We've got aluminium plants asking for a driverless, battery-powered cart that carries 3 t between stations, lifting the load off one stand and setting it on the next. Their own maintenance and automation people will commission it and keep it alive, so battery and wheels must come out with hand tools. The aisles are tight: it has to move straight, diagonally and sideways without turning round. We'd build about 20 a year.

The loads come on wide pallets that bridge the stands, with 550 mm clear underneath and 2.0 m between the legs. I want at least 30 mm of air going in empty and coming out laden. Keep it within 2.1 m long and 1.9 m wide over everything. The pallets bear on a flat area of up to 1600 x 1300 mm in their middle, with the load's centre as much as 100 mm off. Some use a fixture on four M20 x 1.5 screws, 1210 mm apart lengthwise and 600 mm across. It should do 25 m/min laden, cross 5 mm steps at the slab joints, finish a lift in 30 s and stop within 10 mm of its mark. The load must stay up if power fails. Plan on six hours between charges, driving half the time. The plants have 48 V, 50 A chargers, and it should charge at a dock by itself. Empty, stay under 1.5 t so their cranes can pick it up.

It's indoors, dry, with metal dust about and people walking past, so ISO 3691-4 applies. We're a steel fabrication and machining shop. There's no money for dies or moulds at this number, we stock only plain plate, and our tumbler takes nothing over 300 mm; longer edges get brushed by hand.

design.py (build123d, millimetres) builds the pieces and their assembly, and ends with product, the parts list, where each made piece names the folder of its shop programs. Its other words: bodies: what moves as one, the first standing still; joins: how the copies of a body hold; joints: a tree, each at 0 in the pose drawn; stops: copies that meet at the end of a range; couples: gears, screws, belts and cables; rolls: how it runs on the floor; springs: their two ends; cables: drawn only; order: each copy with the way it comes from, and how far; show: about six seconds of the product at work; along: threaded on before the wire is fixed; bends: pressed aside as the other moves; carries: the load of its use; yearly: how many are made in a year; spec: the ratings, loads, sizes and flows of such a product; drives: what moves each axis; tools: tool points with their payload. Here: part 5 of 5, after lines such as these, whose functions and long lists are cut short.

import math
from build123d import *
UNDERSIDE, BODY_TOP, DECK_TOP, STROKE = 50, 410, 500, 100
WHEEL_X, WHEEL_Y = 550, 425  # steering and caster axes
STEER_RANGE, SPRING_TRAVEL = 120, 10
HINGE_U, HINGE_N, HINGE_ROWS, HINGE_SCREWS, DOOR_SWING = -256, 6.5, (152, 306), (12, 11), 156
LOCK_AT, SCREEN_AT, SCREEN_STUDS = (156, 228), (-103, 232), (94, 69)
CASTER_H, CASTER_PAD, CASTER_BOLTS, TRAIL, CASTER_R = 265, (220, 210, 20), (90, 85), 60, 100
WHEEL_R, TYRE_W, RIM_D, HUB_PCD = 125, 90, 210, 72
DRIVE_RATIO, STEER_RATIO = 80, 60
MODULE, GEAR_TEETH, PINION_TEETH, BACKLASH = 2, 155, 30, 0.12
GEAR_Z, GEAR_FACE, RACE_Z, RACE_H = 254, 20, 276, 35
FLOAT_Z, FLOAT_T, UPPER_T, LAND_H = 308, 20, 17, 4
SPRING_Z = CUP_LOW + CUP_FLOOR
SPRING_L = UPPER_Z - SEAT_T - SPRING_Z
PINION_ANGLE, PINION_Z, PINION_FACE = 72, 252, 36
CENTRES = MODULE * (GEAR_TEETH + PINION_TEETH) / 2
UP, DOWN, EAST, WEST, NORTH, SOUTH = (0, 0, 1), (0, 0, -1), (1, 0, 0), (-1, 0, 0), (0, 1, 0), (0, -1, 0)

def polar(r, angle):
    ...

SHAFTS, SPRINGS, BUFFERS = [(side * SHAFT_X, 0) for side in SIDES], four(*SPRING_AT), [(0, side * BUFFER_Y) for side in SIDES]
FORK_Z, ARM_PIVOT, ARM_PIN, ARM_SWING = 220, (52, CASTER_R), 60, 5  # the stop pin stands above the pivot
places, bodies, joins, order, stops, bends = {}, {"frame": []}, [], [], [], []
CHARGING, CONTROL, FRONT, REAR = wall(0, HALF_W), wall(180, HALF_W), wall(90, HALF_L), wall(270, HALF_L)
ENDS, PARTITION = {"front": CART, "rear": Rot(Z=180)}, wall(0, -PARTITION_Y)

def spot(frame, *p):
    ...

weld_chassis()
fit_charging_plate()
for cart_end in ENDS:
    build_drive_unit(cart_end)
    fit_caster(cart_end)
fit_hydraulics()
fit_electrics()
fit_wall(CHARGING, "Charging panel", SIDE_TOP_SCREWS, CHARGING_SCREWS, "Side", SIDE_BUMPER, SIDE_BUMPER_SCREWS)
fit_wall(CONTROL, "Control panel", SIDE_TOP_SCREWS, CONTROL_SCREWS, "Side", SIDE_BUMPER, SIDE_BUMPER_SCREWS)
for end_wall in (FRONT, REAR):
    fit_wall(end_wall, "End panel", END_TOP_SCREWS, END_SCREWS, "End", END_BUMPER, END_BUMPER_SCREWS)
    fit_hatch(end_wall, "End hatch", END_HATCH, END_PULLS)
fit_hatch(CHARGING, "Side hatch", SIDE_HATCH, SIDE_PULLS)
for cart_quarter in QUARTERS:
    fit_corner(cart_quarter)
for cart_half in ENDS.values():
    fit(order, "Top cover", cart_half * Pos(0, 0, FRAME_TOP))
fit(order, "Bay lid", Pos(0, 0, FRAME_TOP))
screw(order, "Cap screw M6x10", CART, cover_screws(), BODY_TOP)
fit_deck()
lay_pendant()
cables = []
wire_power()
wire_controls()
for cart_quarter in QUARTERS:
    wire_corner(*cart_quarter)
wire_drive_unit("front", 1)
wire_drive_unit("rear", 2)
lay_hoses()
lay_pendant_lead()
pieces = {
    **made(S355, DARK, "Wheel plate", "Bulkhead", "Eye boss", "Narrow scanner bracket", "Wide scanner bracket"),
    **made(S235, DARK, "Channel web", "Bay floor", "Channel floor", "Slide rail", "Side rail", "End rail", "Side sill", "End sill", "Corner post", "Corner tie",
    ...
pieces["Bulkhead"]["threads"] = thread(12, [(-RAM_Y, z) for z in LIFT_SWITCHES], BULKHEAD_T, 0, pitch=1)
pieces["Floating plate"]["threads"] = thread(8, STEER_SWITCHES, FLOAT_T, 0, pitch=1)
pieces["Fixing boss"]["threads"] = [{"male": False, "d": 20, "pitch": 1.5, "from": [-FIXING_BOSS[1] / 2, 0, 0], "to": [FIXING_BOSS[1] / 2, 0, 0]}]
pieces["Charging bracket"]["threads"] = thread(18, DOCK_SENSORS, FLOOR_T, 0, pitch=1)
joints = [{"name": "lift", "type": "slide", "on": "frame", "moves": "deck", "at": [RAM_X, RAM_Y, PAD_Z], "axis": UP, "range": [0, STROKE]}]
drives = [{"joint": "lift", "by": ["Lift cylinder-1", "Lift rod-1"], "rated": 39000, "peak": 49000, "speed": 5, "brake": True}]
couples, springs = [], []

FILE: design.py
for n, (cart_end, cart_half) in enumerate(ENDS.items(), 1):
    axle_at, caster_at = spot(cart_half, WHEEL_X, WHEEL_Y, WHEEL_R), spot(cart_half, WHEEL_X, -WHEEL_Y, CASTER_H)
    pinion_at = spot(cart_half * Pos(WHEEL_X, WHEEL_Y), *polar(CENTRES, PINION_ANGLE), PINION_Z)
    joints += [
        {"name": f"{cart_end} suspension", "type": "slide", "on": "frame", "moves": f"{cart_end} slider", "at": [*axle_at[:2], FLOAT_Z], "axis": UP, "range": [-SPRING_TRAVEL, SPRING_TRAVEL]},
        {"name": f"{cart_end} steer", "type": "hinge", "on": f"{cart_end} slider", "moves": f"{cart_end} carrier", "at": [*axle_at[:2], RACE_Z], "axis": UP, "range": [-STEER_RANGE, STEER_RANGE]},
        {"name": f"{cart_end} drive", "type": "hinge", "on": f"{cart_end} carrier", "moves": f"{cart_end} wheel", "at": axle_at, "axis": NORTH},
        {"name": f"{cart_end} rotor", "type": "hinge", "on": f"{cart_end} carrier", "moves": f"{cart_end} rotor", "at": axle_at, "axis": NORTH},
        {"name": f"{cart_end} pinion", "type": "hinge", "on": f"{cart_end} slider", "moves": f"{cart_end} pinion", "at": pinion_at, "axis": UP},
        {"name": f"{cart_end} steering rotor", "type": "hinge", "on": f"{cart_end} slider", "moves": f"{cart_end} steering rotor", "at": pinion_at, "axis": UP},
        {"name": f"{cart_end} caster swivel", "type": "hinge", "on": "frame", "moves": f"{cart_end} caster", "at": caster_at, "axis": UP},
        {"name": f"{cart_end} caster swing", "type": "hinge", "on": f"{cart_end} caster", "moves": f"{cart_end} caster arm",
         "at": [caster_at[0] + ARM_PIVOT[0], caster_at[1], ARM_PIVOT[1]], "axis": NORTH, "range": [0, ARM_SWING]},
        {"name": f"{cart_end} caster axle", "type": "hinge", "on": f"{cart_end} caster arm", "moves": f"{cart_end} caster wheel", "at": [caster_at[0] - TRAIL, caster_at[1], CASTER_R], "axis": NORTH},
    ]
    # 6.4 N m x 80 at 90 %, and 1.27 N m x 310 at 87 %; the drives give twice that for a few seconds. The brake holds 640 N m at the wheel, under the laden grip
    drives += [{"joint": f"{cart_end} drive", "by": [f"Traction motor-{n}", f"Traction rotor-{n}"], "rated": 460, "peak": 920, "speed": 191, "brake": True},
               {"joint": f"{cart_end} steer", "by": [f"Steering motor-{n}", f"Steering rotor-{n}"], "rated": 340, "peak": 680, "speed": 57}]
    couples += [
        {"follows": f"{cart_end} rotor", "drive": f"{cart_end} drive", "ratio": DRIVE_RATIO, "between": [f"Hub gearbox sun-{n}", f"Hub gearbox flange-{n}"], "unit": True},
        {"follows": f"{cart_end} pinion", "drive": f"{cart_end} steer", "ratio": -GEAR_TEETH / PINION_TEETH, "between": [f"Steering pinion-{n}", f"Steering gear-{n}"]},
        {"follows": f"{cart_end} steering rotor", "drive": f"{cart_end} pinion", "ratio": STEER_RATIO, "between": [f"Steering rotor-{n}", f"Steering shaft-{n}"], "unit": True},
    ]
    for k, seat_at in enumerate(SPRINGS):
        top_at, foot_at = (spot(cart_half * Pos(WHEEL_X, WHEEL_Y), *seat_at, z) for z in (SPRING_Z + SPRING_L, SPRING_Z))
        springs.append({"copy": f"Suspension spring-{4 * n - 3 + k}", "from": ["frame", top_at], "to": [f"{cart_end} slider", foot_at]})
joints += [
    {"name": "door", "type": "hinge", "on": "frame", "moves": "door", "at": spot(CONTROL, HINGE_U, HINGE_ROWS[0], HINGE_N), "axis": DOWN, "range": [0, DOOR_SWING], "after": {"lock": 90}},
    {"name": "lock", "type": "hinge", "on": "door", "moves": "lock", "at": spot(CONTROL, *LOCK_AT, 0), "axis": NORTH, "range": [0, 90], "holds_by": ["Lock plug-1", "Lock housing-1"]},
]
stops.append({"joint": "door", "at": DOOR_SWING, "between": ["Door frame-1", "Lifting eye-3"]})
SIDEWAYS = [f"{cart_end} {name}" for cart_end in ENDS for name in ("steer", "caster swivel")]

product = {
    "name": "3 t lifting transfer cart (AGV)",
    "yearly": 20,
    "pieces": pieces,
    "bodies": bodies,
    "joins": joins,
    "joints": joints,
    "drives": drives,
    "stops": stops,
    "couples": couples,
    "springs": springs,
    "bends": bends,
    "rolls": {"along": EAST, "wheels": [["front drive", "Tyre-1"], ["rear drive", "Tyre-2"], ["front caster axle", "Caster tread-1", "Caster tread-2"], ["rear caster axle", "Caster tread-3", "Caster tread-4"]]},
    "tools": [{"on": "Middle tread plate-1", "at": [0, 0, DECK_TOP], "payload_kg": 3000}],
    "carries": [{"on": ["Middle tread plate-1", "End tread plate-1", "End tread plate-2"], "newtons": 29430}],

    # 48 V rail, 160 A (260 A for 3 s): battery, plug, main fuse, isolator, two main contactors in series, distribution block (35 mm2, red and black).
    #   The first contactor closes on the precharge unit, which bridges the second until the drives' capacitors are full.
    #   Two traction drives, 50 A and 100 A peak each (10 mm2); each feeds its motor (three single cores of 10 mm2, orange) and brake (grey),
    #   and reads its encoder (green).
    #   Two steering drives, 10 A and 20 A peak each (2.5 mm2); each feeds its motor (orange) and reads its absolute encoder (green).
    #   Pump motor, 22 A, through the pump contactor (10 mm2).
    # Charging, 58 V 50 A (10 mm2): the bars through the dock contactor and the inlet through its own, both to the isolator's 63 A tap.
    #   The bars are dead until both docking sensors see the station and the PLC closes their contactor. The inlet's contactor takes its coil current
    #   from the charger's own 24 V, through the auxiliary contacts (grey): the inlet is dead without a plug, and charges a cart that is off or flat.
    # 24 V rail, 14 A: the isolator's 10 A tap, low-voltage disconnect, converter, circuit protector, terminal strip (grey).
    #   The door's upper green button latches the disconnect on and the red one off. The PLC drops it after 30 idle minutes away from the dock, and it drops
    #   by itself at 48 V, with a tenth of the charge left; the cart then draws 0.1 W.
    #   The protector's channels, each with ways of its own on the strip: PLC and screen, 2 A; vehicle controller, Ethernet switch and router, 3 A;
    #   safety relay, speed monitor and edge evaluator, 4 A; output board, 4 A; and 1 A each for the safety scanners, the front steering and lift switches
    #   with the pressure sensor, the rear steering switches with the docking sensors, and the pendant's socket. The thinnest lead (0.25 mm2) bears 4 A.
    #   The output board switches lamps, sounder, both coils of the direction valve and the pump and dock contactors for the PLC, and feeds both fans.
    #   These blow filtered air in; it leaves through the front bulkhead's window, over the drives.
    #   Steering and lift switches, docking sensors and the pressure sensor reach the PLC through the strip (black, grey).
    # Stop circuit (yellow): the four 8k2 bumpers go to the edge evaluator, and its two contacts to the safety relay. The chain of four stop buttons,
    #   the pendant's socket, each safety scanner, the inlet's pilot and the reset button have inputs of their own, through the strip.
    #   The socket bridges its input while the pendant is unplugged.
    #   The relay drops both main contactors, each by its own lead, and reads their mirror contacts before it takes a reset. A further lead goes from
    #   drive to drive with both channels of safe torque off and the brakes' 24 V. A plug in the inlet holds that lead off.
    #   Each traction drive loops its encoder through to the speed monitor (green), which tells the relay whether both wheels run under 0.12 and 0.46 m/s.
    #   The relay chooses the scanners' field, through the strip. The long one stops the cart from full speed (80 mm with 3 t); another stops the pump
    #   while anyone stands within reach of the deck's gap. The short one, for the last approach at 0.1 m/s, is given only under 0.12 m/s, and any more speed
    #   stops the cart; from there the bumpers stop it in 15 mm, of their 20.
    # Ethernet (green): the switch joins both navigation scanners, which it also feeds, the vehicle controller, PLC, screen and router.
    # CAN (violet): vehicle controller, the four drives in a chain, and the battery. The aerials go to the router.
    # Oil: the direction valve sends the pump's oil through one divider to the pistons, or through the other to the rod sides; at rest both drain to the tank.
    #   Each ram so gets a quarter of it, down as well as up, and its own line pilots its own valve: lowering takes 1.5 MPa laden and 2.3 MPa empty, and with
    #   3 t set 200 mm off centre 1.2 at the heavy rams and 1.8 at the light ones. The dividers' 3 % leave the deck 3 mm out of level; the posts allow 18.
    #   At rest both sides of each ram are locked, to 23 kN of push and 14 kN of pull: 3 t over one fixing beam push the near rams with 17 kN each
    #   and pull the far ones with 1 kN. Without power the hand pump lifts and lowers.
    "cables": cables,
    "order": order,
    "show": [
        {"move": {"roll": 400}, "seconds": 1.5},
        {"move": {"lift": STROKE}, "seconds": 1.5},
        {"move": {name: 90 for name in SIDEWAYS}, "seconds": 1},
        {"move": {name: 0 for name in SIDEWAYS}, "seconds": 1},
        {"move": {"roll": 0}, "seconds": 1.5},
        {"move": {"lift": 0}, "seconds": 1},
    ],
    "spec": {"size": [1896, 1690, None], "grams": 1200000, "volts": 48, "watts": 5900, "mates": [["Fixing boss-1", "M20x1.5"]],
             "loads": [{"in": "Lift cylinder-1", "bar": 120}, {"on": "Tyre-1", "newtons": 7400, "way": EAST, "at": [WHEEL_X, WHEEL_Y, 0]}],
             "work": [{"drive": "lift", "by": "fluid", "out": "lift", "travel": STROKE, "newtons": 29430, "rated": 39000}]},
}
